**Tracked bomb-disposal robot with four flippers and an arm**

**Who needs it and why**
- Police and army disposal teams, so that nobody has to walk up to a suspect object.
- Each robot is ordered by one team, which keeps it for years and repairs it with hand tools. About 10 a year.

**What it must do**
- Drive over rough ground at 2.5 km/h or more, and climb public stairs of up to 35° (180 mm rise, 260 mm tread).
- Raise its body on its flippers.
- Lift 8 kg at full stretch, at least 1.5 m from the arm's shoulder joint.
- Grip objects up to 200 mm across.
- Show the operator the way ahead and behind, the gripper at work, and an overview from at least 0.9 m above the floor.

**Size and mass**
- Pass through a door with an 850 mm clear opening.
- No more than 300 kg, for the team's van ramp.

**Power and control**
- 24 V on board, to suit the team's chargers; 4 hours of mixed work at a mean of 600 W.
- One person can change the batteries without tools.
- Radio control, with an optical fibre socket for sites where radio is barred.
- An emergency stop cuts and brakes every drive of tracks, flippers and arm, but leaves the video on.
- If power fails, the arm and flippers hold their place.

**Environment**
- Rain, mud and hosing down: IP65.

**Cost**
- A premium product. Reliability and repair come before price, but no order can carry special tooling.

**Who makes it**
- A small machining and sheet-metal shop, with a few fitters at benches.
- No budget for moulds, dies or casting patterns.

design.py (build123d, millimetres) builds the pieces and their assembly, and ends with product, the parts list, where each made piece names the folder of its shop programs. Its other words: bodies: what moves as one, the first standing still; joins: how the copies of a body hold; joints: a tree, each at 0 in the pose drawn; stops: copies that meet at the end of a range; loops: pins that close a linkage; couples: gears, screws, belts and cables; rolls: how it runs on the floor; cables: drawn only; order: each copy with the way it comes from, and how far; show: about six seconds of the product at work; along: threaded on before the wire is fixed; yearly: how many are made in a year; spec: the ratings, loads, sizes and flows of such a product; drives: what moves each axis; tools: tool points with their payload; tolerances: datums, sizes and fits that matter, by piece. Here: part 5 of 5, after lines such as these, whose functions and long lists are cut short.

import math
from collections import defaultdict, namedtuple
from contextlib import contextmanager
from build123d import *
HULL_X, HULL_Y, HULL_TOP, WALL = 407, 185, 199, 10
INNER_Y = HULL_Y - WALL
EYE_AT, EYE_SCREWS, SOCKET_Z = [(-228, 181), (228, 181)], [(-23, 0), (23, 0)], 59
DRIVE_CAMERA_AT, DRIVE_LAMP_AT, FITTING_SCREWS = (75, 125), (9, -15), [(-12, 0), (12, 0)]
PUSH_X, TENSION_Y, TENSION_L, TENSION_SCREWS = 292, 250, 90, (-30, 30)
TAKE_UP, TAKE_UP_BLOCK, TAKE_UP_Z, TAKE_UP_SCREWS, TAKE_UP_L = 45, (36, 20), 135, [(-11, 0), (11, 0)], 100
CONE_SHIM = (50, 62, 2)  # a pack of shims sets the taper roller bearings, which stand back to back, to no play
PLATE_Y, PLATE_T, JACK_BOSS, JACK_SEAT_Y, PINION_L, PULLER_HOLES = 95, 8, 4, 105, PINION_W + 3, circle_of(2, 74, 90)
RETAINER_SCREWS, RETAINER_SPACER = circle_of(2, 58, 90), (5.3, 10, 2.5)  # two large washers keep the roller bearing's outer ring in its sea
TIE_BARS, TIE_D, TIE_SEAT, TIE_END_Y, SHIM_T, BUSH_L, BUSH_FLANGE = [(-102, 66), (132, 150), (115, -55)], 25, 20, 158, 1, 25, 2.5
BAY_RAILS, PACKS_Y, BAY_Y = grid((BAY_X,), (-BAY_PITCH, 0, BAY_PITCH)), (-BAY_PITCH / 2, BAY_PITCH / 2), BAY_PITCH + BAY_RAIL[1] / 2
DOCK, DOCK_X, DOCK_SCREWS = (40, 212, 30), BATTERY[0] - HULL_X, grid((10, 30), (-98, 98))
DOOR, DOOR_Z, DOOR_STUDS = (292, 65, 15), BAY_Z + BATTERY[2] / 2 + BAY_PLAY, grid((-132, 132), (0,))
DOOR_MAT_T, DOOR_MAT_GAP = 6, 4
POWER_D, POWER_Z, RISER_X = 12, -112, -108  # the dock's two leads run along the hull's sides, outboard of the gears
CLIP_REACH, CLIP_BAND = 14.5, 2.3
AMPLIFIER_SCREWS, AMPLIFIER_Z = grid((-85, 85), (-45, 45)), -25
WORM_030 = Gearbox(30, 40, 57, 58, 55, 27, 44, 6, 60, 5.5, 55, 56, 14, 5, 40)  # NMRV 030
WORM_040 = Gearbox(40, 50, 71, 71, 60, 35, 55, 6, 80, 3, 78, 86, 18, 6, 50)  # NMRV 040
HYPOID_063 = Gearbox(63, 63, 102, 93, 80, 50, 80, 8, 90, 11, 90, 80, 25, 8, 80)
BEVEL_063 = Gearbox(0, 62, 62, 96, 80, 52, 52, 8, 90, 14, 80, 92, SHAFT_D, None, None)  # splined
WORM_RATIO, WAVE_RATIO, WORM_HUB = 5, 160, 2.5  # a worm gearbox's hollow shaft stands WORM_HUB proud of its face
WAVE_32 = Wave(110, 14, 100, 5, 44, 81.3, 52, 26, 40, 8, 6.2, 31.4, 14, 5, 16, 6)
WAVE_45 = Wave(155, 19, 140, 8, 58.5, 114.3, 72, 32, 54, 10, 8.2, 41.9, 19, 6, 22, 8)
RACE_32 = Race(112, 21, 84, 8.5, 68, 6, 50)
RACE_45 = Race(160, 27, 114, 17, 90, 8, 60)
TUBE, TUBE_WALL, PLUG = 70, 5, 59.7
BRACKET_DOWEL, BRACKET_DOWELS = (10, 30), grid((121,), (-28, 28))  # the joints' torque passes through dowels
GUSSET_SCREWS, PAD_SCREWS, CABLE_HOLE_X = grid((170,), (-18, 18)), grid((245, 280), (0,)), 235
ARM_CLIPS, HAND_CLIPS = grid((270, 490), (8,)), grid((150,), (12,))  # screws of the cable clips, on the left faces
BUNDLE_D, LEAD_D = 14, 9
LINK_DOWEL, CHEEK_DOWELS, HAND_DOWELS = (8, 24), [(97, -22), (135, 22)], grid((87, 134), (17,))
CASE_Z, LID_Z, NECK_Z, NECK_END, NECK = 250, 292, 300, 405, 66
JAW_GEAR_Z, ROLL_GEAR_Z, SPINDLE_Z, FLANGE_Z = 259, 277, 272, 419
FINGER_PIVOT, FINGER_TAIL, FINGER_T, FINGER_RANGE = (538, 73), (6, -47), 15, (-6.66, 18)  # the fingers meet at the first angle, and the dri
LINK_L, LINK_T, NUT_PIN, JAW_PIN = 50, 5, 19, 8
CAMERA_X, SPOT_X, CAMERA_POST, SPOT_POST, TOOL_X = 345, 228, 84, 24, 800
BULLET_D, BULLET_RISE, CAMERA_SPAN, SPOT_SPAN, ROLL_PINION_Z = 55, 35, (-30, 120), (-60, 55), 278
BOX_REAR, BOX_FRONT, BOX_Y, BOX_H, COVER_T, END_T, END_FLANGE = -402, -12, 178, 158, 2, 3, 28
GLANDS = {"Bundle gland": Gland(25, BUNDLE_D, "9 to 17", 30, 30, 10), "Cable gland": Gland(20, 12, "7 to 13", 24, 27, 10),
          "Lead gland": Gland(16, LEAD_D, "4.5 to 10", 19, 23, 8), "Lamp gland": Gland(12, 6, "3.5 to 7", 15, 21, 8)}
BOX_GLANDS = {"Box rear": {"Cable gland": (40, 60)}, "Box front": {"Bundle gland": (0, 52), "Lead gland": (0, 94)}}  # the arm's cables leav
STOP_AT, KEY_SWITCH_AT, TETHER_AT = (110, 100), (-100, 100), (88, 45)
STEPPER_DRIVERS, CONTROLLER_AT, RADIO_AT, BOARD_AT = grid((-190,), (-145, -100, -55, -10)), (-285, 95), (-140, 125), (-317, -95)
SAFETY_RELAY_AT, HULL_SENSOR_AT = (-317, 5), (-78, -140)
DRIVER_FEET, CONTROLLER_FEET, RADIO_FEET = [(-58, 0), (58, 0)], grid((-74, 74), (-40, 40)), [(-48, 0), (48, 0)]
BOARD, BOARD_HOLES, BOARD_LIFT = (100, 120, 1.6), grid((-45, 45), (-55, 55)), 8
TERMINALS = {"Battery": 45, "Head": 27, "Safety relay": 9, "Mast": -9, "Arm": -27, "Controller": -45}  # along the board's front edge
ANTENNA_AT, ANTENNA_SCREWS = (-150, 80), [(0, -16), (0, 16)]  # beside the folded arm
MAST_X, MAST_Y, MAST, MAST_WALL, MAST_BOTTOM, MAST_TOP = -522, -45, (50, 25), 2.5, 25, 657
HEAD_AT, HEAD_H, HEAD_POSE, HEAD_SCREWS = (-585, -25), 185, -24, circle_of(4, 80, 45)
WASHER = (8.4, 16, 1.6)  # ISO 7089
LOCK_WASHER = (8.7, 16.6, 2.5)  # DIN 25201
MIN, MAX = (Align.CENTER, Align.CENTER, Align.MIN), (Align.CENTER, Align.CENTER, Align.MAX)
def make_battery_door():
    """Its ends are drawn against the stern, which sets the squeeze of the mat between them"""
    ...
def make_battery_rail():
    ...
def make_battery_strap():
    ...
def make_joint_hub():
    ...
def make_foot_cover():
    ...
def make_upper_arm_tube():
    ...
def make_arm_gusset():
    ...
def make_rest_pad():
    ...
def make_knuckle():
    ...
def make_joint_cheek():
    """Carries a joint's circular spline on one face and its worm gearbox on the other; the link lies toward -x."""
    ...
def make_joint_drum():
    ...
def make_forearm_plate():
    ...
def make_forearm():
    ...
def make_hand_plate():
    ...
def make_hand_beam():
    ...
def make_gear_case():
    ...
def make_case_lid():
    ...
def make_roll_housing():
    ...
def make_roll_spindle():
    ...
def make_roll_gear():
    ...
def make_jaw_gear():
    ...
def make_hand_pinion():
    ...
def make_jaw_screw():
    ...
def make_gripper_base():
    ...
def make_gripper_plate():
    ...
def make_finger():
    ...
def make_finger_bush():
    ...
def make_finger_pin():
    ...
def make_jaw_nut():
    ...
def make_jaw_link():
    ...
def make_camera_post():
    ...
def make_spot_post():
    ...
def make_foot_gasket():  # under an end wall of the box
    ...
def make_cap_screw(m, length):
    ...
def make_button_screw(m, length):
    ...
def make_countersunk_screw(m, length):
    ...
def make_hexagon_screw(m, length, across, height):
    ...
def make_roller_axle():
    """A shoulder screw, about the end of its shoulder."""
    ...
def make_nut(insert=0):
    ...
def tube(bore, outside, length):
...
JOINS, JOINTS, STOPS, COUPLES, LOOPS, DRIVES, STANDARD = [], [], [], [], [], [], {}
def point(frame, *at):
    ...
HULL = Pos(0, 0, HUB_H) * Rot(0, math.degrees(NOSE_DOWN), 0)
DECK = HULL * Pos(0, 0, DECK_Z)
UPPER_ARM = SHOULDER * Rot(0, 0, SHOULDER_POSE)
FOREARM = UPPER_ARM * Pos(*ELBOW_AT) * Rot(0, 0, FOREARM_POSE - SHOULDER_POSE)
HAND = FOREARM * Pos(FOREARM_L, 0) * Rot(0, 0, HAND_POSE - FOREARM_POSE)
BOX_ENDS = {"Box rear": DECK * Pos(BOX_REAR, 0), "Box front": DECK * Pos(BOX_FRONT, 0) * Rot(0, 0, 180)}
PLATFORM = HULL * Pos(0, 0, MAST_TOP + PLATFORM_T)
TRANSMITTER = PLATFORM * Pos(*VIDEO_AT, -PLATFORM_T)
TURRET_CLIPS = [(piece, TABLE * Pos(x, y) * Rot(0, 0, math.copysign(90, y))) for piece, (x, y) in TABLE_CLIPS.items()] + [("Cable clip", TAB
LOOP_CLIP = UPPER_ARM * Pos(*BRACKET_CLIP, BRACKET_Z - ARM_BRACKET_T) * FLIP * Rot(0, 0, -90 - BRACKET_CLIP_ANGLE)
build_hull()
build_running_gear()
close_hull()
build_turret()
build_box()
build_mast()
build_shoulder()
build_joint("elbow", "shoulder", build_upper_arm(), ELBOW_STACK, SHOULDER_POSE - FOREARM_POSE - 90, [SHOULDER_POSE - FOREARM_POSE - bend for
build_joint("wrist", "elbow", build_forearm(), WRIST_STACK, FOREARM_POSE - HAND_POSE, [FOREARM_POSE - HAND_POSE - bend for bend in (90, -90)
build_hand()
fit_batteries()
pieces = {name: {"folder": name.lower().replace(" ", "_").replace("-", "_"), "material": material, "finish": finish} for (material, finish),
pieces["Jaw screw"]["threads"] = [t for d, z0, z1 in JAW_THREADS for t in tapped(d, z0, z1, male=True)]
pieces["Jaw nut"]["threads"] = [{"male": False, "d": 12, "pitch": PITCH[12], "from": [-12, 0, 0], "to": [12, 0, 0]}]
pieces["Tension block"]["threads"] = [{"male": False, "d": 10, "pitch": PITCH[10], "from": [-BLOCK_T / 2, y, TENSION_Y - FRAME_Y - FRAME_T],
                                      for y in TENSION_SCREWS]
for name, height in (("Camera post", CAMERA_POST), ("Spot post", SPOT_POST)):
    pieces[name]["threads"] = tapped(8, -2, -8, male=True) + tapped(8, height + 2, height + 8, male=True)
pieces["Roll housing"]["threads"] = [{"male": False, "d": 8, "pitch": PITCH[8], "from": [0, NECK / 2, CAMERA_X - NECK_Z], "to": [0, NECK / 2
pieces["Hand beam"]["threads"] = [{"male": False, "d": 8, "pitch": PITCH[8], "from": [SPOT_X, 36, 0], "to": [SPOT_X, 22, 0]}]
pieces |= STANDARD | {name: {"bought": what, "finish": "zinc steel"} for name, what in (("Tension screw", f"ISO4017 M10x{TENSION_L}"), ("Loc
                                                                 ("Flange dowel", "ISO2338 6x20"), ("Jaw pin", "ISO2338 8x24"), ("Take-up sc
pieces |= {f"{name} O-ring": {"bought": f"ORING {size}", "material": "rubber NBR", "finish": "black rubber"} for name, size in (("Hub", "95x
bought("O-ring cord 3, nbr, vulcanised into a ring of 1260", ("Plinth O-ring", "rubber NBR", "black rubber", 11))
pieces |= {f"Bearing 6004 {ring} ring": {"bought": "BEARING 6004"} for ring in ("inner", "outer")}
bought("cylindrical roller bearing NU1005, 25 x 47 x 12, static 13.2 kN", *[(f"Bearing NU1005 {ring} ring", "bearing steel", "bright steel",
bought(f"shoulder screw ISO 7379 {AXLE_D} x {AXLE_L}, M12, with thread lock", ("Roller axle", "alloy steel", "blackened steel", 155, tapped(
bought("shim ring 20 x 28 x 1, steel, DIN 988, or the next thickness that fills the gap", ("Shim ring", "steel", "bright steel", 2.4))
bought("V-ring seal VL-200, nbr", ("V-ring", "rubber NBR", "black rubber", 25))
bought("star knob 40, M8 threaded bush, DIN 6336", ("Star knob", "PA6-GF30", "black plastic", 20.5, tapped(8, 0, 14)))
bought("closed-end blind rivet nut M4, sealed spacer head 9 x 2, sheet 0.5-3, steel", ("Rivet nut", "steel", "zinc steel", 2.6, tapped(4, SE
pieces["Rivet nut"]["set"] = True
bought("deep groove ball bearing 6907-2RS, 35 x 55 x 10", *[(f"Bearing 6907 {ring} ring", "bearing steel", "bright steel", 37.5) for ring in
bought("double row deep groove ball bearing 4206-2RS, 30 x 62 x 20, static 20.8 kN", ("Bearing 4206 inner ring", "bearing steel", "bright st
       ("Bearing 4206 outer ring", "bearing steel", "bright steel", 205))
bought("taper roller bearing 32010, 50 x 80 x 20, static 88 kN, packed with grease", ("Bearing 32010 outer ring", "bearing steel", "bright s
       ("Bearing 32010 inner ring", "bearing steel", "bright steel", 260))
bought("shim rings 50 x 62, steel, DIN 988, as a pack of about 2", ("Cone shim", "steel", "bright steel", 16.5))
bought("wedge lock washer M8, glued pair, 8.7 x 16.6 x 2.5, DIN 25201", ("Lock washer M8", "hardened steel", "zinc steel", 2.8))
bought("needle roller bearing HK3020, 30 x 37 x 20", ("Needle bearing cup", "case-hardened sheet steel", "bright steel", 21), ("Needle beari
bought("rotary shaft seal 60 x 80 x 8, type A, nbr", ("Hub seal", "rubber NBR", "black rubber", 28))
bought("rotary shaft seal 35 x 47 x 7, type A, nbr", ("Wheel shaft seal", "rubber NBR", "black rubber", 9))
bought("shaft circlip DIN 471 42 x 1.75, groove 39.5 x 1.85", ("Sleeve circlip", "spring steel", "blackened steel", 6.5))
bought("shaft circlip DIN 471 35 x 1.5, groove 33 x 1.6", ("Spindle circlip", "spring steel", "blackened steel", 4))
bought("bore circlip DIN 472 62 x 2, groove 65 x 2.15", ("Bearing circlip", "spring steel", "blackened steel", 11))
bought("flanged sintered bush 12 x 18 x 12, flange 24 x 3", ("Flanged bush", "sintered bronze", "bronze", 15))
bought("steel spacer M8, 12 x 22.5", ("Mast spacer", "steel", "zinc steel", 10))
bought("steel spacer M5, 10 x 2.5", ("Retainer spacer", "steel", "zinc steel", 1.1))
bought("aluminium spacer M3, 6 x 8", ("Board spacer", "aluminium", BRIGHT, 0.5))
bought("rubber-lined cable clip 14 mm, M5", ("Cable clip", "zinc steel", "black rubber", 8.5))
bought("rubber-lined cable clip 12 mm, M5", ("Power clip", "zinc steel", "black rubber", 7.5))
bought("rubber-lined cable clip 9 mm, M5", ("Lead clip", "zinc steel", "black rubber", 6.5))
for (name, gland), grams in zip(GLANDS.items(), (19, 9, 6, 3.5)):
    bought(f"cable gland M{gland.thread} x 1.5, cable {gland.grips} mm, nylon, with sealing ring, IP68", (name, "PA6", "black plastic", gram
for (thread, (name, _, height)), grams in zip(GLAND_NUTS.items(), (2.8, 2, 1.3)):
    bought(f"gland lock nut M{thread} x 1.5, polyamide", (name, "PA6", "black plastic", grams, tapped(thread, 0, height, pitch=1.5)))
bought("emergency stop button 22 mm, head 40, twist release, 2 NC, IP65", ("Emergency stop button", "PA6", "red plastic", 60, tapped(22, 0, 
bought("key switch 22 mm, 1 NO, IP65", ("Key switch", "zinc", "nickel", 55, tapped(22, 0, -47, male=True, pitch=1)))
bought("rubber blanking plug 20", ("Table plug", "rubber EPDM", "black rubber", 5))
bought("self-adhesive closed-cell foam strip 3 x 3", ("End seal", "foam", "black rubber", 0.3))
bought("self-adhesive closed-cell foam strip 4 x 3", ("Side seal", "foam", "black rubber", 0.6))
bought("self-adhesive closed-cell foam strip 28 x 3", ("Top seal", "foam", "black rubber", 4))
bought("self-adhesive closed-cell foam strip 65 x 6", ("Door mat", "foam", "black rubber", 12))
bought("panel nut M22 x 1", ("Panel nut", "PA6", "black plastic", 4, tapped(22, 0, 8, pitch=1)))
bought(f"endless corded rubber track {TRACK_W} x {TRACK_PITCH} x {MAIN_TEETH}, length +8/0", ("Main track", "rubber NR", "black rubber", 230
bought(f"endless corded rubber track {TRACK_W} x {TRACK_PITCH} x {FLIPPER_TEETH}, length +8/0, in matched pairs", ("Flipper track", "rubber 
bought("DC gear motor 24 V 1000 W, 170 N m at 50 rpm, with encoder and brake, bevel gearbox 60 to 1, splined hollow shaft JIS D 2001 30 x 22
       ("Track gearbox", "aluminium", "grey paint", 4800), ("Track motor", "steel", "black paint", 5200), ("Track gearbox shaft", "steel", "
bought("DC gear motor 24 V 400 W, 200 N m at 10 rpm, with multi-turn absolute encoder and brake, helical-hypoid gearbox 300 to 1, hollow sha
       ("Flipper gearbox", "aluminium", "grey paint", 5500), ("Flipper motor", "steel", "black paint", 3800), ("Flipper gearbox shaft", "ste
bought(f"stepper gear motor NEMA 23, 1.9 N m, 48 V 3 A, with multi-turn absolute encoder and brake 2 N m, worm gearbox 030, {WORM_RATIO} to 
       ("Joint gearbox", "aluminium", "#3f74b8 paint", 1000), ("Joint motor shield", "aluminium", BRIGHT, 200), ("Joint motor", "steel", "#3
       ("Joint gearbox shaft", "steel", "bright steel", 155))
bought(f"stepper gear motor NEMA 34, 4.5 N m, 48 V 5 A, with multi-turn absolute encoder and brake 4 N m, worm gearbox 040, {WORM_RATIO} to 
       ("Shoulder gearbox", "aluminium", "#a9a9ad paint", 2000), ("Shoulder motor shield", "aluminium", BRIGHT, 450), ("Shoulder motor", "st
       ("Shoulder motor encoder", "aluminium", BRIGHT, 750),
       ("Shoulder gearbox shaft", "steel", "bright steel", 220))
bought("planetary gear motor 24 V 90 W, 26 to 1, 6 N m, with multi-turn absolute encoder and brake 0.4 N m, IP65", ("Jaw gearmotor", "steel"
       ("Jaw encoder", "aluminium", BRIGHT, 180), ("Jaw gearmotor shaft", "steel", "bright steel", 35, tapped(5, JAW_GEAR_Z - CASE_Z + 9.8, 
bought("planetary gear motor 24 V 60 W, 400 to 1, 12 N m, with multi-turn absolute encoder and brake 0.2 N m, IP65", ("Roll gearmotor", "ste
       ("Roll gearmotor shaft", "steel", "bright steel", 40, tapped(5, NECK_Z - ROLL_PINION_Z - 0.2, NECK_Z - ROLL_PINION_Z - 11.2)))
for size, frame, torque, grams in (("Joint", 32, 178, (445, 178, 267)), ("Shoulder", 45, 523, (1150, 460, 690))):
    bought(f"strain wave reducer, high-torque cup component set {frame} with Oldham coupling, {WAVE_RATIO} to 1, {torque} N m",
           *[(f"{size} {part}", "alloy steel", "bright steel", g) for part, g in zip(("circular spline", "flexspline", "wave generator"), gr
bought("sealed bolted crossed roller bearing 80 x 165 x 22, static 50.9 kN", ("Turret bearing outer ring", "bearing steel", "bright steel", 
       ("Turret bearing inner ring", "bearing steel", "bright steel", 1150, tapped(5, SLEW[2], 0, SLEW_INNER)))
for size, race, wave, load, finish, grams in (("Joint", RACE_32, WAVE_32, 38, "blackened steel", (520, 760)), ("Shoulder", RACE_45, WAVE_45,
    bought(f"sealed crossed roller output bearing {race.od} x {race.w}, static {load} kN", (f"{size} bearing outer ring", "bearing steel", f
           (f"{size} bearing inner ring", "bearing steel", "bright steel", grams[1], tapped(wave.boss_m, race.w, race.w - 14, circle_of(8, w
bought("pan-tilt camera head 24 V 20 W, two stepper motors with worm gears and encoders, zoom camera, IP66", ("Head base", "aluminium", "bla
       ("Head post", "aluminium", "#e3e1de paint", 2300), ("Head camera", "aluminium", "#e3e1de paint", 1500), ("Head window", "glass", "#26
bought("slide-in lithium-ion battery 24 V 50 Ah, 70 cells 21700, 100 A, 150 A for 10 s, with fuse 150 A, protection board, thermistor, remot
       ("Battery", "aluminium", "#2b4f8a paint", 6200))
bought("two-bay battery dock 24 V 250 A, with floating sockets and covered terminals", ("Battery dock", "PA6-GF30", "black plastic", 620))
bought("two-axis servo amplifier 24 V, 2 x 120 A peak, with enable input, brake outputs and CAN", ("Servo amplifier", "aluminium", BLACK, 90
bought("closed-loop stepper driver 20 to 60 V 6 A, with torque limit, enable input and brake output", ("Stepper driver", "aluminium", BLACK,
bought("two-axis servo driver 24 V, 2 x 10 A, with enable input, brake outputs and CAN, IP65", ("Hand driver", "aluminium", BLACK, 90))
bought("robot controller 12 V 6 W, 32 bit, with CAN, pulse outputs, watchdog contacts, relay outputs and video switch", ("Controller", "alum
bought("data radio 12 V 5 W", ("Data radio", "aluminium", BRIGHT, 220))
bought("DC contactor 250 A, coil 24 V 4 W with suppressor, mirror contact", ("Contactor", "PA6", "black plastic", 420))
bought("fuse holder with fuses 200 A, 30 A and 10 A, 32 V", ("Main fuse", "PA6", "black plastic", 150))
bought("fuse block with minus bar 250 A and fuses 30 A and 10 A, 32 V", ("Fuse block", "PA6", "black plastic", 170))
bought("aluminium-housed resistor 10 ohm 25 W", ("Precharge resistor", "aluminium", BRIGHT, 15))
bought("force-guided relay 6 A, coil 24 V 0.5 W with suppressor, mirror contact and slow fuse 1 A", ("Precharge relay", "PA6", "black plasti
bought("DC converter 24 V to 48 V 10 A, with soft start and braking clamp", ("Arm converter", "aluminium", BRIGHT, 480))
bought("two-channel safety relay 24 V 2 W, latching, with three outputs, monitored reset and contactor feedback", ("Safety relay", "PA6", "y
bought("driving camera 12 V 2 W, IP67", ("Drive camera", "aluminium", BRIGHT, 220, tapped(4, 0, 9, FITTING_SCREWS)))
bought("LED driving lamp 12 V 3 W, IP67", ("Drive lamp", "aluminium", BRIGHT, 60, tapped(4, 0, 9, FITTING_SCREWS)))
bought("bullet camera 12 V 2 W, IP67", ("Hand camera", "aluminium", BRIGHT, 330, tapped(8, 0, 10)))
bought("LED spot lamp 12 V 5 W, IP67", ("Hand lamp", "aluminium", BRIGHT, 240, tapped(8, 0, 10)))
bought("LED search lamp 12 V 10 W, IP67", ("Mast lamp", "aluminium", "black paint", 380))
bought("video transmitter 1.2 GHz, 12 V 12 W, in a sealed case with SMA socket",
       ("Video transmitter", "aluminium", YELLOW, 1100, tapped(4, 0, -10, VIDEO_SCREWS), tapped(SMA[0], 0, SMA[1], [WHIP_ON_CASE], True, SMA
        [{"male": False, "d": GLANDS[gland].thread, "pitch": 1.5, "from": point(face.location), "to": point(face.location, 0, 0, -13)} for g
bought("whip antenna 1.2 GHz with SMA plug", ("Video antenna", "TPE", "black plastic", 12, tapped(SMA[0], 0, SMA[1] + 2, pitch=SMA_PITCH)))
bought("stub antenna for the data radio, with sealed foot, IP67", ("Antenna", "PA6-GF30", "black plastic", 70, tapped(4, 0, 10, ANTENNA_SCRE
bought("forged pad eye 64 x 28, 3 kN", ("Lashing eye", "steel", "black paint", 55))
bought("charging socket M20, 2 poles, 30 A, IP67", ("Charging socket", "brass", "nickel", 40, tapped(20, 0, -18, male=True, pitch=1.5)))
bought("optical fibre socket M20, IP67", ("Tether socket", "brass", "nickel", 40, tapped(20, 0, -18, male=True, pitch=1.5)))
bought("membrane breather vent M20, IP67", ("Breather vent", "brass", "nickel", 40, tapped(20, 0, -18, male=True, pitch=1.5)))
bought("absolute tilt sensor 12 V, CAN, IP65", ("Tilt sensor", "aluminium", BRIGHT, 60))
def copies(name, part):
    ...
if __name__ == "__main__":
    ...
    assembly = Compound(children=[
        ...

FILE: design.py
        *copies("Upper arm tube", make_upper_arm_tube()),  # Upper arm tube
        *copies("Knuckle", make_knuckle()),  # Knuckle
        *copies("Arm gusset", make_arm_gusset()),  # Arm gusset
        *copies("Rest pad", make_rest_pad()),  # Rest pad
        *copies("Foot cover", make_foot_cover()),  # Foot cover
        *copies("Joint cheek", make_joint_cheek()),  # Joint cheek
        *copies("Joint drum", make_joint_drum()),  # Joint drum
        *copies("Joint hub", make_joint_hub()),  # Joint hub
        *copies("Forearm", make_forearm()),  # Forearm
        *copies("Forearm plate", make_forearm_plate()),  # Forearm plate
        *copies("Hand beam", make_hand_beam()),  # Hand beam
        *copies("Hand plate", make_hand_plate()),  # Hand plate
        *copies("Gear case", make_gear_case()),  # Gear case
        *copies("Hand pinion", make_hand_pinion()),  # Hand pinion
        *copies("Roll housing", make_roll_housing()),  # Roll housing
        *copies("Case lid", make_case_lid()),  # Case lid
        *copies("Roll spindle", make_roll_spindle()),  # Roll spindle
        *copies("Roll gear", make_roll_gear()),  # Roll gear
        *copies("Jaw screw", make_jaw_screw()),  # Jaw screw
        *copies("Jaw gear", make_jaw_gear()),  # Jaw gear
        *copies("Camera post", make_camera_post()),  # Camera post
        *copies("Spot post", make_spot_post()),  # Spot post
        *copies("Gripper base", make_gripper_base()),  # Gripper base
        *copies("Jaw nut", make_jaw_nut()),  # Jaw nut
        *copies("Jaw link", make_jaw_link()),  # Jaw link
        *copies("Finger", make_finger()),  # Finger
        *copies("Finger bush", make_finger_bush()),  # Finger bush
        *copies("Finger pin", make_finger_pin()),  # Finger pin
        *copies("Gripper plate", make_gripper_plate()),  # Gripper plate
        *copies("Battery door", make_battery_door()),  # Battery door
        *copies("Foot gasket", make_foot_gasket()),  # Foot gasket
        *copies("Battery rail", make_battery_rail()),  # Battery rail
        *copies("Battery strap", make_battery_strap()),  # Battery strap
        *copies("Drive camera", make_drive_camera()),  # Drive camera
        *copies("Drive lamp", make_drive_lamp()),  # Drive lamp
        *copies("Servo amplifier", make_unit((150, 110, 38), (190, 110), AMPLIFIER_SCREWS)),  # Servo amplifier
        *copies("Tether socket", make_socket()),  # Tether socket
        *copies("Gland nut", make_gland_nut(20)),  # Gland nut
        *copies("Lashing eye", make_lashing_eye()),  # Lashing eye
        *copies("Charging socket", make_socket()),  # Charging socket
        *copies("Breather vent", make_breather()),  # Breather vent
        *copies("Bearing 32010 outer ring", make_taper_cup()),  # Bearing 32010 outer ring
        *copies("Bearing 32010 inner ring", make_taper_cone()),  # Bearing 32010 inner ring
        *copies("Cone shim", tube(*CONE_SHIM)),  # Cone shim
        *copies("Hub seal", make_shaft_seal(60, 80, 8)),  # Hub seal
        *copies("Hub O-ring", Torus(48.75, 1.25)),  # Hub O-ring
        *copies("Needle bearing cup", make_needle_cup()),  # Needle bearing cup
        *copies("Needle bearing needles", make_needles()),  # Needle bearing needles
        *copies("Wheel shaft seal", make_shaft_seal(35, 47, 7)),  # Wheel shaft seal
        *copies("Sleeve circlip", make_circlip(39.5, 49.5, 1.75, 45.5)),  # Sleeve circlip
        *copies("Flipper gearbox shaft", make_hollow_shaft(HYPOID_063, PLATE_Y - JACK_SEAT_Y, PLATE_Y - 5)),  # Flipper gearbox shaft
        *copies("Flipper motor", make_dc_motor(HYPOID_063, 185)),  # Flipper motor
        *copies("Flipper gearbox", make_gearbox(HYPOID_063)),  # Flipper gearbox
        *copies("Track gearbox shaft", make_splined_hollow_shaft()),  # Track gearbox shaft
        *copies("Track motor", make_dc_motor(BEVEL_063, 205)),  # Track motor
        *copies("Track gearbox", make_gearbox(BEVEL_063)),  # Track gearbox
        *copies("Bearing NU1005 outer ring", make_outer_ring("NU1005")),  # Bearing NU1005 outer ring
        *copies("Bearing NU1005 inner ring", make_inner_ring("NU1005")),  # Bearing NU1005 inner ring
        *copies("Retainer spacer", tube(*RETAINER_SPACER)),  # Retainer spacer
        *copies("Bearing 4206 outer ring", make_outer_ring("4206")),  # Bearing 4206 outer ring
        *copies("Bearing 4206 inner ring", make_inner_ring("4206")),  # Bearing 4206 inner ring
        *copies("Bearing circlip", make_circlip(54, 65, 2, 58)),  # Bearing circlip
        *copies("Tension screw", make_hexagon_screw(10, TENSION_L, 16, 6.4)),  # Tension screw
        *copies("Take-up screw", make_hexagon_screw(6, TAKE_UP_L, 10, 4)),  # Take-up screw
        *copies("Roller axle", make_roller_axle()),  # Roller axle
        *copies("Shim ring", tube(TIE_SEAT, 28, SHIM_T)),  # Shim ring
        *copies("Lock nut", make_nut()),  # Lock nut
        *copies("Bearing 6004 outer ring", make_outer_ring("6004")),  # Bearing 6004 outer ring
        *copies("Bearing 6004 inner ring", make_inner_ring("6004")),  # Bearing 6004 inner ring
        *copies("Flipper track", make_flipper_track()),  # Flipper track
        *copies("Main track", make_main_track()),  # Main track
        *copies("Contactor", make_switchgear("Contactor", 64, 58, 66)),  # Contactor
        *copies("Main fuse", make_switchgear("Main fuse", 66, 44, 40)),  # Main fuse
        *copies("Fuse block", make_switchgear("Fuse block", 66, 44, 40)),  # Fuse block
        *copies("Precharge resistor", make_switchgear("Precharge resistor", 28, 16, 14)),  # Precharge resistor
        *copies("Precharge relay", make_switchgear("Precharge relay", 28, 22, 24)),  # Precharge relay
        *copies("Arm converter", make_switchgear("Arm converter", 100, 74, 39)),  # Arm converter
        *copies("V-ring", make_v_ring()),  # V-ring
        *copies("Neck O-ring", Torus(59.75, 1.25)),  # Neck O-ring
        *copies("Plinth O-ring", make_plinth_o_ring()),  # Plinth O-ring
        *copies("Turret bearing outer ring", make_slew_outer_ring()),  # Turret bearing outer ring
        *copies("Turret bearing inner ring", make_slew_inner_ring()),  # Turret bearing inner ring
        *copies("Joint flexspline", make_flexspline(WAVE_32)),  # Joint flexspline
        *copies("Joint circular spline", make_circular_spline(WAVE_32)),  # Joint circular spline
        *copies("Joint wave generator", make_wave_generator(WAVE_32)),  # Joint wave generator
        *copies("Joint gearbox shaft", make_hollow_shaft(WORM_030, -WORM_HUB, WORM_030.width - WORM_HUB)),  # Joint gearbox shaft
        *copies("Joint motor", make_stepper(WORM_030, 26, 56, 8)),  # Joint motor
        *copies("Joint gearbox", make_gearbox(WORM_030)),  # Joint gearbox
        *copies("Joint motor shield", make_stepper(WORM_030, 0, 26, 4)),  # Joint motor shield
        *copies("Joint motor encoder", make_stepper(WORM_030, 56, 98, 4)),  # Joint motor encoder
        *copies("Table plug", make_table_plug()),  # Table plug
        *copies("Board spacer", tube(3.2, 6, BOARD_LIFT)),  # Board spacer
        *copies("Stepper driver", make_unit((102, 34, 76), (128, 34), DRIVER_FEET)),  # Stepper driver
        *copies("Controller", make_unit((132, 100, 42), (160, 100), CONTROLLER_FEET)),  # Controller
        *copies("Data radio", make_unit((82, 60, 30), (108, 60), RADIO_FEET)),  # Data radio
        *copies("Safety relay", make_unit((84, 45, 90), (108, 45), RADIO_FEET)),  # Safety relay
        *copies("End seal", make_end_seal()),  # End seal
        *copies("Top seal", make_top_seal()),  # Top seal
        *copies("Rivet nut", make_rivet_nut()),  # Rivet nut
        *copies("Cable gland", make_gland("Cable gland")),  # Cable gland
        *copies("Bundle gland", make_gland("Bundle gland")),  # Bundle gland
        *copies("Lead gland", make_gland("Lead gland")),  # Lead gland
        *copies("Lamp gland", make_gland("Lamp gland")),  # Lamp gland
        *copies("Bundle gland nut", make_gland_nut(25)),  # Bundle gland nut
        *copies("Lead gland nut", make_gland_nut(16)),  # Lead gland nut
        *copies("Emergency stop button", make_stop_button()),  # Emergency stop button
        *copies("Panel nut", make_panel_nut()),  # Panel nut
        *copies("Key switch", make_key_switch()),  # Key switch
        *copies("Side seal", make_side_seal()),  # Side seal
        *copies("Antenna", make_antenna()),  # Antenna
        *copies("Head base", make_head_base()),  # Head base
        *copies("Head post", make_head_post()),  # Head post
        *copies("Head camera", make_head_camera()),  # Head camera
        *copies("Head window", make_head_window()),  # Head window
        *copies("Video transmitter", make_video_transmitter()),  # Video transmitter
        *copies("Video antenna", make_video_antenna()),  # Video antenna
        *copies("Mast lamp", make_mast_lamp()),  # Mast lamp
        *copies("Mast spacer", tube(8.4, 12, MAST[1] - MAST_WALL)),  # Mast spacer
        *copies("Shoulder gearbox shaft", make_hollow_shaft(WORM_040, -WORM_HUB, WORM_040.width - WORM_HUB)),  # Shoulder gearbox shaft
        *copies("Shoulder motor", make_stepper(WORM_040, 42, 94, 12)),  # Shoulder motor
        *copies("Shoulder gearbox", make_gearbox(WORM_040)),  # Shoulder gearbox
        *copies("Shoulder motor shield", make_stepper(WORM_040, 0, 42, 6)),  # Shoulder motor shield
        *copies("Shoulder motor encoder", make_stepper(WORM_040, 94, 120, 6)),  # Shoulder motor encoder
        *copies("Shoulder wave generator", make_wave_generator(WAVE_45)),  # Shoulder wave generator
        *copies("Shoulder circular spline", make_circular_spline(WAVE_45)),  # Shoulder circular spline
        *copies("Shoulder bearing outer ring", make_race_outer_ring(RACE_45, WAVE_45)),  # Shoulder bearing outer ring
        *copies("Shoulder bearing inner ring", make_race_inner_ring(RACE_45, WAVE_45)),  # Shoulder bearing inner ring
        *copies("Shoulder flexspline", make_flexspline(WAVE_45)),  # Shoulder flexspline
        *copies("Cable clip", make_cable_clip(BUNDLE_D)),  # Cable clip
        *copies("Lead clip", make_cable_clip(LEAD_D)),  # Lead clip
        *copies("Power clip", make_cable_clip(POWER_D)),  # Power clip
        *copies("Tilt sensor", make_tilt_sensor()),  # Tilt sensor
        *copies("Joint bearing outer ring", make_race_outer_ring(RACE_32, WAVE_32)),  # Joint bearing outer ring
        *copies("Joint bearing inner ring", make_race_inner_ring(RACE_32, WAVE_32)),  # Joint bearing inner ring
        *copies("Hand driver", make_unit((66, 32, 18), (90, 32), [(-40, 0), (40, 0)])),  # Hand driver
        *copies("Jaw gearmotor", make_hand_motor(66, 130, 64)),  # Jaw gearmotor
        *copies("Jaw gearmotor shaft", make_hand_motor_shaft(JAW_GEAR_Z - CASE_Z)),  # Jaw gearmotor shaft
        *copies("Jaw encoder", make_jaw_encoder()),  # Jaw encoder
        *copies("Bearing 6907 outer ring", make_outer_ring("6907")),  # Bearing 6907 outer ring
        *copies("Bearing 6907 inner ring", make_inner_ring("6907")),  # Bearing 6907 inner ring
        *copies("Roll gearmotor", make_hand_motor(58, 135, 50)),  # Roll gearmotor
        *copies("Roll gearmotor shaft", make_hand_motor_shaft(NECK_Z - ROLL_PINION_Z - 10)),  # Roll gearmotor shaft
        *copies("Flanged bush", make_flanged_bush()),  # Flanged bush
        *copies("Flange dowel", make_dowel(6, 20)),  # Flange dowel
        *copies("Spindle circlip", make_circlip(33, 41, 1.5, 37.5)),  # Spindle circlip
        *copies("Jaw gear nut", make_nut(insert=3)),  # Jaw gear nut
        *copies("Hand camera", make_bullet_camera(*CAMERA_SPAN)),  # Hand camera
        *copies("Hand lamp", make_bullet_camera(*SPOT_SPAN)),  # Hand lamp
        *copies("Jaw pin", make_dowel(JAW_PIN, 24)),  # Jaw pin
        *copies("Battery", make_battery()),  # Battery
        *copies("Battery dock", make_battery_dock()),  # Battery dock

        *copies("Door mat", Box(2 * BAY_Y - 1, DOOR[1], DOOR_MAT_T, align=MAX)),  # Door mat
        *copies("Star knob", make_star_knob()),  # Star knob
        *copies("Dowel 8x24", make_dowel(*LINK_DOWEL)),  # Dowel 8x24
        *copies("Dowel 10x30", make_dowel(*BRACKET_DOWEL)),  # Dowel 10x30
        *copies("Button screw M3x6 with thread lock", make_button_screw(3, 6)),  # Button screw M3x6 with thread lock
        *copies("Button screw M4x10 with thread lock", make_button_screw(4, 10)),  # Button screw M4x10 with thread lock
        *copies("Button screw M4x12 with thread lock", make_button_screw(4, 12)),  # Button screw M4x12 with thread lock
        *copies("Button screw M5x8 with thread lock", make_button_screw(5, 8)),  # Button screw M5x8 with thread lock
        *copies("Button screw M5x10 with thread lock", make_button_screw(5, 10)),  # Button screw M5x10 with thread lock
        *copies("Button screw M5x12 with thread lock", make_button_screw(5, 12)),  # Button screw M5x12 with thread lock
        *copies("Button screw M5x16 with thread lock", make_button_screw(5, 16)),  # Button screw M5x16 with thread lock
        *copies("Button screw M6x12 with thread lock", make_button_screw(6, 12)),  # Button screw M6x12 with thread lock
        *copies("Button screw M6x16 with thread lock", make_button_screw(6, 16)),  # Button screw M6x16 with thread lock
        *copies("Button screw M8x16 with thread lock", make_button_screw(8, 16)),  # Button screw M8x16 with thread lock
        *copies("Button screw M8x20 with thread lock", make_button_screw(8, 20)),  # Button screw M8x20 with thread lock
        *copies("Button screw M8x25 with thread lock", make_button_screw(8, 25)),  # Button screw M8x25 with thread lock
        *copies("Button screw M8x30 with thread lock", make_button_screw(8, 30)),  # Button screw M8x30 with thread lock
        *copies("Button screw M8x50 with thread lock", make_button_screw(8, 50)),  # Button screw M8x50 with thread lock
        *copies("Cap screw M3x16 with thread lock", make_cap_screw(3, 16)),  # Cap screw M3x16 with thread lock
        *copies("Cap screw M4x16 with thread lock", make_cap_screw(4, 16)),  # Cap screw M4x16 with thread lock
        *copies("Cap screw M4x20 with thread lock", make_cap_screw(4, 20)),  # Cap screw M4x20 with thread lock
        *copies("Cap screw M5x25 with thread lock", make_cap_screw(5, 25)),  # Cap screw M5x25 with thread lock
        *copies("Cap screw M5x35 with thread lock", make_cap_screw(5, 35)),  # Cap screw M5x35 with thread lock
        *copies("Cap screw M5x50 with thread lock", make_cap_screw(5, 50)),  # Cap screw M5x50 with thread lock
        *copies("Cap screw M5x70 with thread lock", make_cap_screw(5, 70)),  # Cap screw M5x70 with thread lock
        *copies("Cap screw M6x16 with thread lock", make_cap_screw(6, 16)),  # Cap screw M6x16 with thread lock
        *copies("Cap screw M6x20 with thread lock", make_cap_screw(6, 20)),  # Cap screw M6x20 with thread lock
        *copies("Cap screw M6x25 with thread lock", make_cap_screw(6, 25)),  # Cap screw M6x25 with thread lock
        *copies("Cap screw M6x30 with thread lock", make_cap_screw(6, 30)),  # Cap screw M6x30 with thread lock
        *copies("Cap screw M6x55 with thread lock", make_cap_screw(6, 55)),  # Cap screw M6x55 with thread lock
        *copies("Cap screw M6x60 with thread lock", make_cap_screw(6, 60)),  # Cap screw M6x60 with thread lock
        *copies("Cap screw M6x80 with thread lock", make_cap_screw(6, 80)),  # Cap screw M6x80 with thread lock
        *copies("Cap screw M8x16 with thread lock", make_cap_screw(8, 16)),  # Cap screw M8x16 with thread lock
        *copies("Cap screw M8x20 with thread lock", make_cap_screw(8, 20)),  # Cap screw M8x20 with thread lock
        *copies("Cap screw M8x25 with thread lock", make_cap_screw(8, 25)),  # Cap screw M8x25 with thread lock
        *copies("Cap screw M8x30 with thread lock", make_cap_screw(8, 30)),  # Cap screw M8x30 with thread lock
        *copies("Cap screw M8x45 with thread lock", make_cap_screw(8, 45)),  # Cap screw M8x45 with thread lock
        *copies("Cap screw M8x60 with thread lock", make_cap_screw(8, 60)),  # Cap screw M8x60 with thread lock
        *copies("Cap screw M8x90 with thread lock", make_cap_screw(8, 90)),  # Cap screw M8x90 with thread lock
        *copies("Cap screw M8x180 with thread lock", make_cap_screw(8, 180)),  # Cap screw M8x180 with thread lock
        *copies("Cap screw M10x25 with thread lock", make_cap_screw(10, 25)),  # Cap screw M10x25 with thread lock
        *copies("Cap screw M10x35 with thread lock", make_cap_screw(10, 35)),  # Cap screw M10x35 with thread lock
        *copies("Cap screw M10x100 with thread lock", make_cap_screw(10, 100)),  # Cap screw M10x100 with thread lock
        *copies("Countersunk screw M4x20 with thread lock", make_countersunk_screw(4, 20)),  # Countersunk screw M4x20 with thread lock
        *copies("Countersunk screw M5x16 with thread lock", make_countersunk_screw(5, 16)),  # Countersunk screw M5x16 with thread lock
        *copies("Countersunk screw M6x20 with thread lock", make_countersunk_screw(6, 20)),  # Countersunk screw M6x20 with thread lock
        *copies("Countersunk screw M12x35 with thread lock", make_countersunk_screw(12, 35)),  # Countersunk screw M12x35 with thread lock
        *copies("Key 4x14", make_key(4, 14)),  # Key 4x14
        *copies("Key 5x16", make_key(5, 16)),  # Key 5x16
        *copies("Key 5x40", make_key(5, 40)),  # Key 5x40
        *copies("Key 6x22", make_key(6, 22)),  # Key 6x22
        *copies("Key 6x50", make_key(6, 50)),  # Key 6x50
        *copies("Key 8x80", make_key(8, 80)),  # Key 8x80
        *copies("Key 8x110", make_key(8, 110)),  # Key 8x110
        *copies("Key 10x18", make_key(10, 18)),  # Key 10x18
        *copies("Large washer M5", make_large_washer(5)),  # Large washer M5
        *copies("Large washer M6", make_large_washer(6)),  # Large washer M6
        *copies("Large washer M8", make_large_washer(8)),  # Large washer M8
        *copies("Large washer M10", make_large_washer(10)),  # Large washer M10
        *copies("Washer M8", tube(*WASHER)),  # Washer M8
        *copies("Lock washer M8", tube(*LOCK_WASHER)),  # Lock washer M8
    ])


def on(body, frame, *points):
    return [(body, Vector(point(frame, *at))) for at in points]


def inside(*points, turn=0):
    return on("hull", HULL * Rot(0, 0, turn), *points)


def boxed(*points):
    return on("hull", DECK, *points)


def cable(d, *stretches, bend=4):
    """A cable from corner to corner; each is rounded to as many diameters as bend says, or as its two legs allow."""
    bodies, at = zip(*sum(stretches, []))
    legs = [b - a for a, b in zip(at, at[1:])]
    ways = [leg.normalized() for leg in legs]
    turns = [0] + [math.tan(math.radians(a.get_angle(b)) / 2) for a, b in zip(ways, ways[1:])] + [0]
    room = [leg.length / (a + b + 1e-6) for leg, a, b in zip(legs, turns, turns[1:])]
    stops = [(bodies[0], at[0], ways[0])]
    for k in range(1, len(legs)):
        radius = min(bend * d, room[k - 1], room[k])
        back, before, after = turns[k] * radius, ways[k - 1], ways[k]
        stops.append((bodies[k], at[k] - before * back, before))
        if bend > 4 and turns[k] > 0.4:  # the crown of a wide bend
            stops.append((bodies[k], at[k] + (after - before).normalized() * (math.hypot(radius, back) - radius), (before + after).normalized()))
        stops.append((bodies[k], at[k] + after * back, after))
    stops.append((bodies[-1], at[-1], ways[-1]))
    stops = [stop for stop, after in zip(stops, stops[1:]) if (after[1] - stop[1]).length > 1] + stops[-1:]
    return {"d": d, "finish": "black rubber", "through": [[body, *[[round(v, 3) for v in vector] for vector in rest]] for body, *rest in stops]}


def clipped(at, d, before=25):
    """Straight through a cable clip on a link's left face."""
    return [(at[0] + x, at[1] + CLIP_REACH, -TUBE / 2 - d / 2 - CLIP_BAND) for x in (-before, -6, 6, 25)]


def through_gland(end, gland, inner, outer):
    """Straight out of the box, between corners that lie so far from its wall."""
    return on("hull", BOX_ENDS[end], *[(x, *BOX_GLANDS[end][gland]) for x in (inner, 10, -GLANDS[gland].height, -outer)])


def through_clip(body, place, d, before, after):
    """Straight through a clip, between corners that lie so far along its y."""
    return on(body, place, *[(-CLIP_REACH, y, d / 2 + CLIP_BAND) for y in (before, math.copysign(6, before), math.copysign(6, after), after)])


def at_terminal(name, pole=0):
    return boxed((BOARD_AT[0] + BOARD[0] / 2 - 3, BOARD_AT[1] + TERMINALS[name] + pole, BOARD_LIFT + 5))


def from_terminal(name, z):
    """Out of a terminal of the supply board, and up to this height."""
    return at_terminal(name) + boxed(*[(BOARD_AT[0] + BOARD[0] / 2 + 14, BOARD_AT[1] + TERMINALS[name], height) for height in (BOARD_LIFT + 5, z)])


def from_transmitter(gland, out):
    return on("hull", TRANSMITTER * VIDEO_FACES[gland].location, (0, 0, -13), (0, 0, GLANDS[gland].height), (0, 0, out))


def dock_lead(side):
    """One pole of both packs, through its clips to the main fuse on the right or the minus bar on the left."""
    y = side * (INNER_Y - POWER_D / 2 - CLIP_BAND)
    return cable(POWER_D, inside((DOCK_X, y, POWER_Z), (RISER_X, y, POWER_Z), (RISER_X, y, 110), (-92, side * 83, 110)), bend=3.2)


CABLES = [
    # Traction, one pole a cable: 50 mm2 from the dock through fuse and contactors, 35 mm2 to the amplifiers, 16 mm2 to the track motors
    dock_lead(-1), dock_lead(1),
    cable(12, inside((-59, -50, 108), (-24, -50, 108))),
    cable(12, inside((5, -18, 130), (5, 18, 130))),
    cable(11, inside((20, 82, 130), (25, 156, 130), (30, 156, 30))),
    cable(11, inside((34, 35, 140), (70, 35, 140), (60, -156, 140), (30, -156, 30)), bend=3),
    cable(11, inside((-66, 83, 110), (-45, 156, 110), (-45, 156, 30))),
    cable(11, inside((-103, 30, 105), (-140, 30, 112), (-140, -125, 140), (-45, -156, 140), (-45, -156, 30)), bend=3),
    *[cable(d, inside((x, y, 0), (x, 137, 0), turn=turn)) for turn in (0, 180) for d, x, y in ((9, -36, 88), (9, -22, 88), (6, -8, 88), (10, -69, 83), (6, -57, 83))],
    # Precharge, the arm's two rails, the charging socket and the turret's motor
    cable(3, inside((-24, 26, 96), (-35, 26, 96), (-35, 4, 96)), bend=3.5),
    cable(3, inside((-45, 4, 94), (-45, 36, 94))),
    cable(3, inside((-33, 58, 92), (-24, 58, 92))),
    cable(4, inside((-34, -19, 107.5), (-34, -19, 156), (-150, 24, 156)), boxed((-150, 24, 124), (-312, 18, 124), (-312, 18, 90))),
    cable(7, inside((-24, 72, 112), (-59, 72, 112))),
    cable(9, inside((-59, 22, 114), (-33, 0, 114), (48, 0, 114))),
    cable(8, inside((58, -5, 122.5), (50, -10, 175), (-112, -14, 175)), boxed((-112, -14, 45), (-139, -14, 45)), bend=3),
    cable(6, inside((-90, 17, 112), (-97, -2, 112)), boxed((-112, 2, -40), (-112, 2, 25), (-139, 2, 25)), bend=3),
    cable(5, inside((4, 167, SOCKET_Z), (4, 125, SOCKET_Z), (-38, 105, 135), (-42, -5, 135), (-42, -30, 112), (-59, -30, 112)), bend=3),
    cable(5, inside((-4, 167, SOCKET_Z), (-4, 135, SOCKET_Z), (-42, 100, 104), (-42, 60, 104), (-59, 60, 104)), bend=3),
    cable(8, inside((230, -135, 175), (165, -135, 175), (60, -120, 165), (-112, -85, 165)), boxed((-112, -85, 45), (-139, -90, 45)), bend=3),
    # Between hull and box: the standing rail, the packs' switch and data leads, the amplifiers' bus, the contactors' coils and mirror contacts, cameras and lamp
    *[cable(5, at_terminal("Battery", s * 2.5), boxed((-250 - 3 * s, BOARD_AT[1] + TERMINALS["Battery"] + s * 2.5, 13), (-250 - 3 * s, 27 + 3 * s, 13), (-178, 27 + 3 * s, 13)),
            inside((-178, 27 + 3 * s, 120), (-135, y, 96), (-103, y, 96)), bend=3) for s, y in ((-1, -35), (1, 48))],
    *[cable(4, inside((DOCK_X, s * 156, POWER_Z), (RISER_X, s * 156, POWER_Z), (RISER_X, s * 156, 50), (-119, s * 118, 95), (-117, s * 118, 156), (-165 + 4 * s, 40, 175)),
            boxed((-165 + 4 * s, 40, 100), (-320, KEY_SWITCH_AT[0] + 4 * s, 104), (BOX_REAR + 47, KEY_SWITCH_AT[0] + 4 * s, KEY_SWITCH_AT[1]))) for s in (-1, 1)],
    *[cable(5, inside((-62, s * 160, 30), (-62, s * 160, 165), (-185, 52 + 4 * s, 165)), boxed((-185, 52 + 4 * s, 14), (-219, 56 + 4 * s, 14))) for s in (-1, 1)],
    *[cable(6, inside((-10, y, 149.5), (-10, y, 186), (-140, 45 + y / 4, 186)), boxed((-140, 45 + y / 4, 116), (-300, 5 + y / 4, 116), (-300, 5 + y / 4, 90))) for y in (-40, 40)],
    cable(5, inside((HULL_X, *DRIVE_CAMERA_AT), (386, *DRIVE_CAMERA_AT), (340, 75, 135), (300, 80, 185), (150, 140, 178), (-150, 125, 178), (-150, 76, 178)), boxed((-150, 76, 14), (-219, 80, 25))),
    cable(4, inside((HULL_X, *DRIVE_LAMP_AT), (392, *DRIVE_LAMP_AT), (375, 30, 20), (345, 50, 100), (290, 66, 186), (150, 130, 186), (-165, 118, 186), (-165, 78, 186)),
          boxed((-165, 78, 24), (-219, 90, 32)), bend=3),
    cable(5, inside((-HULL_X, *DRIVE_CAMERA_AT), (-399, *DRIVE_CAMERA_AT), (-384, 75, 130), (-340, 72, 130), (-185, 72, 170)), boxed((-185, 72, 10), (-219, 72, 10))),
    # In the box
    *[cable(8, boxed((-170, a + 17, 40), (-170, b - 17, 40))) for (_, a), (_, b) in zip(STEPPER_DRIVERS, STEPPER_DRIVERS[1:])],
    *[cable(4, boxed((x, 60, 42), (x, 60, 92), (x + 14, y, 92), (x + 14, y, 76))) for x, (_, y) in zip(range(-246, -224, 6), STEPPER_DRIVERS)],
    cable(4, from_terminal("Safety relay", 80), boxed((-262, -8, 80), (-275, -8, 80))),
    cable(4, from_terminal("Head", 66), boxed((-266, 56, 66), (-266, 56, 42))),
    cable(5, from_terminal("Mast", 88), boxed((-262, 70, 88), (-262, 70, 42)), bend=3),
    cable(4, from_terminal("Arm", 110), boxed((-160, -10, 110), (-160, -10, 76))),
    cable(4, from_terminal("Controller", 130), boxed((-254, 84, 130), (-254, 84, 42))),
    cable(6, boxed((-330, 27.5, 25), (-330, 45, 25))),
    cable(5, boxed((BOX_REAR + 47, *STOP_AT), (-330, *STOP_AT), (-335, 10, 115), (-335, 10, 90))),
    cable(4, boxed((BOX_REAR + 18, *TETHER_AT), (-370, *TETHER_AT), (-351, TETHER_AT[0], 30))),
    cable(4, boxed((-219, 125, 22), (-181, 125, 22))),
    cable(4, boxed((-96, HULL_SENSOR_AT[1], 10), (-125, HULL_SENSOR_AT[1], 10), (-125, -130, 130), (-232, 110, 130), (-232, 110, 42))),
    cable(4, boxed((-165, 140, 30), (-165, 140, 80), (*ANTENNA_AT, 120), (*ANTENNA_AT, BOX_H))),
    # The bundle: a bight behind the turret takes the slew, and a loop from the table's rim to the arm's bracket takes the shoulder's swing.
    # Each is held at both ends, with the length to flex on 3.5 diameters or more over the whole range
    # It goes on up the arm from motor to motor, with a loop outside each gearbox, long enough to lie round its case at the end of the range
    cable(BUNDLE_D, boxed((-139, -2, 62), (-100, -2, 62)), through_gland("Box front", "Bundle gland", 45, 72),
          inside((78, 77, 256), (0, 128, 244), (66, 219, 268), (136, 141, 321), (59, 87, 319)), through_clip("turret", TURRET_CLIPS[0][1], BUNDLE_D, 51, -60), on("turret", HULL, (164, 105, 324)),
          through_clip("turret", TURRET_CLIPS[2][1], BUNDLE_D, 37, -145), on("shoulder", UPPER_ARM, (88, -165, -129)), through_clip("shoulder", LOOP_CLIP, BUNDLE_D, -74, 59),
          on("shoulder", UPPER_ARM, *clipped(ARM_CLIPS[0], BUNDLE_D, 40), *clipped(ARM_CLIPS[1], BUNDLE_D), (565, -24, -79)), bend=9),
    cable(12, on("shoulder", UPPER_ARM, (565, -42, -79), (522, -55, -90), (540, -115, -185)), on("elbow", FOREARM, (50, -72, -200), (135, -105, -100), (138, -58, -79)), bend=9),
    cable(LEAD_D, on("elbow", FOREARM, (156, -58, -79), (162, -92, -90), (240, -100, -230)),
          on("wrist", HAND, (65, -35, -220), (85, 26.5, -95), *clipped(HAND_CLIPS[0], LEAD_D, 38), (205, 60, -42), (205, 60, 45), (205, 33, 45)), bend=9),
    # The shoulder's lead has a like bight on the right
    cable(LEAD_D, boxed((-139, -150, 60), (-100, -150, 60)), through_gland("Box front", "Lead gland", 92, 61),
          inside((63, -68, 291), (-2, -112, 272), (64, -196, 262), (128, -120, 284), (62, -76, 306)), through_clip("turret", TURRET_CLIPS[1][1], LEAD_D, -45, 42),
          on("turret", HULL, (145, -100, 320), (46, -110, 425), (46, -143.5, 425)), bend=5),
    # The arm's tilt sensor: through the tube and round the foot cover to the shoulder's motor; a bight inboard of the motor takes the shoulder's swing
    cable(4, on("shoulder", UPPER_ARM, (13, 13, -130), (90, 56, -130), (150, 60, -110), (178, 20, -60), (CABLE_HOLE_X, 0, -60), (CABLE_HOLE_X, 0, 62), (175, -55, 85), (95, -62, 105), (85, 30, 112)),
          on("turret", HULL, (140, -130, 480), (140, -130, 420), (85, -134, 420), (85, -134, 510), (46, -186, 510), (46, -186, 480.7)), bend=8),
    cable(6, on("wrist", HAND, (175, 17, 53), (175, 17, 96), (92, 17, 96), (92, -12.2, 79.6))),
    cable(6, on("wrist", HAND, (217, 17, 53), (222, 17, 96), (415, 17, 96), (420, -14.8, 78.1))),
    cable(5, on("wrist", HAND, (176, 33, 45), (165, 60, 45), (145, 95, 0), (168, 95, 0))),
    cable(5, on("wrist", HAND, (222, 33, 45), (238, 65, 50), (275, 125, 38), (288, 152, 0), (315, 152, 0))),
    # The mast's leads
    cable(12, boxed((-315, 52, 42), (-335, 40, 60)), through_gland("Box rear", "Cable gland", 30, 70), inside((-602, -30, 262), (-602, -30, 420)), from_transmitter("Cable gland", 80)[::-1], bend=6),
    cable(LEAD_D, from_transmitter("Lead gland", 65), inside((-700, -105, 612)), on("hull", PLATFORM * Pos(*HEAD_AT) * HEAD_PLUG_FACE.location, (0, 0, 55), (0, 0, 0)), bend=6),
    cable(6, from_transmitter("Lamp gland", 52), inside((-470, 10, 620), (-470, 35, 685), (-525, 40, 700), (-530, 64.5, 704))),
]

product = {
    "name": "Tracked bomb-disposal robot with four flippers and an arm",
    "yearly": 10,
    "pieces": pieces,
    "bodies": dict(BODIES),
    "joins": JOINS,
    "joints": JOINTS,
    "stops": STOPS,
    "couples": COUPLES,
    "loops": LOOPS,
    "drives": DRIVES,
    "tools": [{"on": "Finger-1", "at": point(HAND, TOOL_X, FINGER_PIVOT[1] - 38, 0), "payload_kg": 8}],
    "rolls": {"along": [1, 0, 0], "wheels": [[f"{name} tip wheel", f"Tip wheel-{k}"] for k, name in enumerate(("front right", "front left", "rear left", "rear right"), 1)],
              "driven_by": "front left tip wheel"},
    # Source: two packs of 50 Ah, each with its own fuse of 150 A and its protection board, in parallel at the dock. The key switch wakes them through their remote inputs;
    #   the charging socket feeds them through fuse 30 A.
    # 24 V switched rail: fuse 200 A, then two contactors in series. The precharge relay, its fuse of 1 A and the resistor lie in series across the second. The controller's relay outputs
    #   close that relay for 2 s at most, and then the second contactor if the rail has come up. The controller holds the sum of all currents under 180 A, and under 250 A for 10 s.
    #   Each servo amplifier (2 x 120 A peak) runs one track motor (52 A, 104 A at its peak) and one flipper motor (21 A, 28 A), with their encoders and brakes.
    #   Fuse 10 A in the fuse block: the steppers' brakes, and the hand driver, which runs the jaw motor (5 A) and the roll motor (3.5 A) with their encoders and brakes.
    # 48 V arm rail, 10 A: fuse 30 A in the fuse block, and the arm converter; four stepper drivers run turret, elbow, wrist (3 A each) and shoulder (5 A), with their encoders and brakes.
    #   Elbow, wrist and hand are fed through the bundle on the arm.
    # Stop: the button's two contacts and the controller's watchdog contacts lie in the safety relay's two channels. Its first output feeds the first contactor's coil, its second the coils of
    #   the second contactor and the precharge relay, and its third the drives' enable inputs. With either of the first two open, every drive of tracks, flippers and arm loses power
    #   and its brake falls in. The relay stays off until it is reset from the console, and only if all three mirror contacts have closed.
    # 24 V standing rail: fuse 10 A, then the supply board, with fuses of 2 A for the pan-tilt head, 2 A for safety relay and coils, and 5 A for its converter.
    # 12 V rail, 5 A, from that converter, with fuses of 3 A for transmitter and lamp on the mast, 2 A for camera and lamp on the arm, and 3 A for controller, radio, hull cameras, lamp
    #   and tilt sensors; it stays up after a stop.
    "cables": CABLES,
    # Dowel holes are finished through both pieces, screwed together and lined up
    "tolerances": {"together": [["Flipper frame", "Flipper sleeve"], ["Arm bracket", "Arm foot"], ["Joint cheek", "Knuckle"], ["Joint cheek", "Forearm"], ["Forearm plate", "Forearm"],
                                ["Hand plate", "Hand beam"]]},
    "order": ORDER[0],
    "show": [{"move": {"front left wheel": 120, "rear right wheel": -120, "turret": 35, "pan": 60}, "seconds": 1.2},
             {"move": {"front flippers": 12, "rear flippers": 14, "shoulder": -55, "elbow": 25, "wrist": -20, "jaws": 14, "tilt": -25}, "seconds": 1.5},
             {"move": {"jaws": -4}, "seconds": 0.8},
             {"move": {"front flippers": 0, "rear flippers": 0, "shoulder": 0, "elbow": -15, "wrist": 45, "gripper roll": 90}, "seconds": 1.5},
             {"move": {"turret": 0, "pan": 0, "tilt": 0}, "seconds": 1}],
    # "ip" is the aim for hull, box and arm: deck, plinth, turret base, hubs, box and battery door lie on gaskets or O-rings. Mast foot, stay block, tie bushes, cameras and lamp stay on
    # and are bedded in sealant, and thread lock seals the tapped holes. The arm's motors, driver and tilt sensor are bought to IP65, and its joints' seams get a bead of sealant outside
    "spec": {"grams": 240000, "volts": 24, "watts": 600, "run_hours": 4, "ip": 65},
}
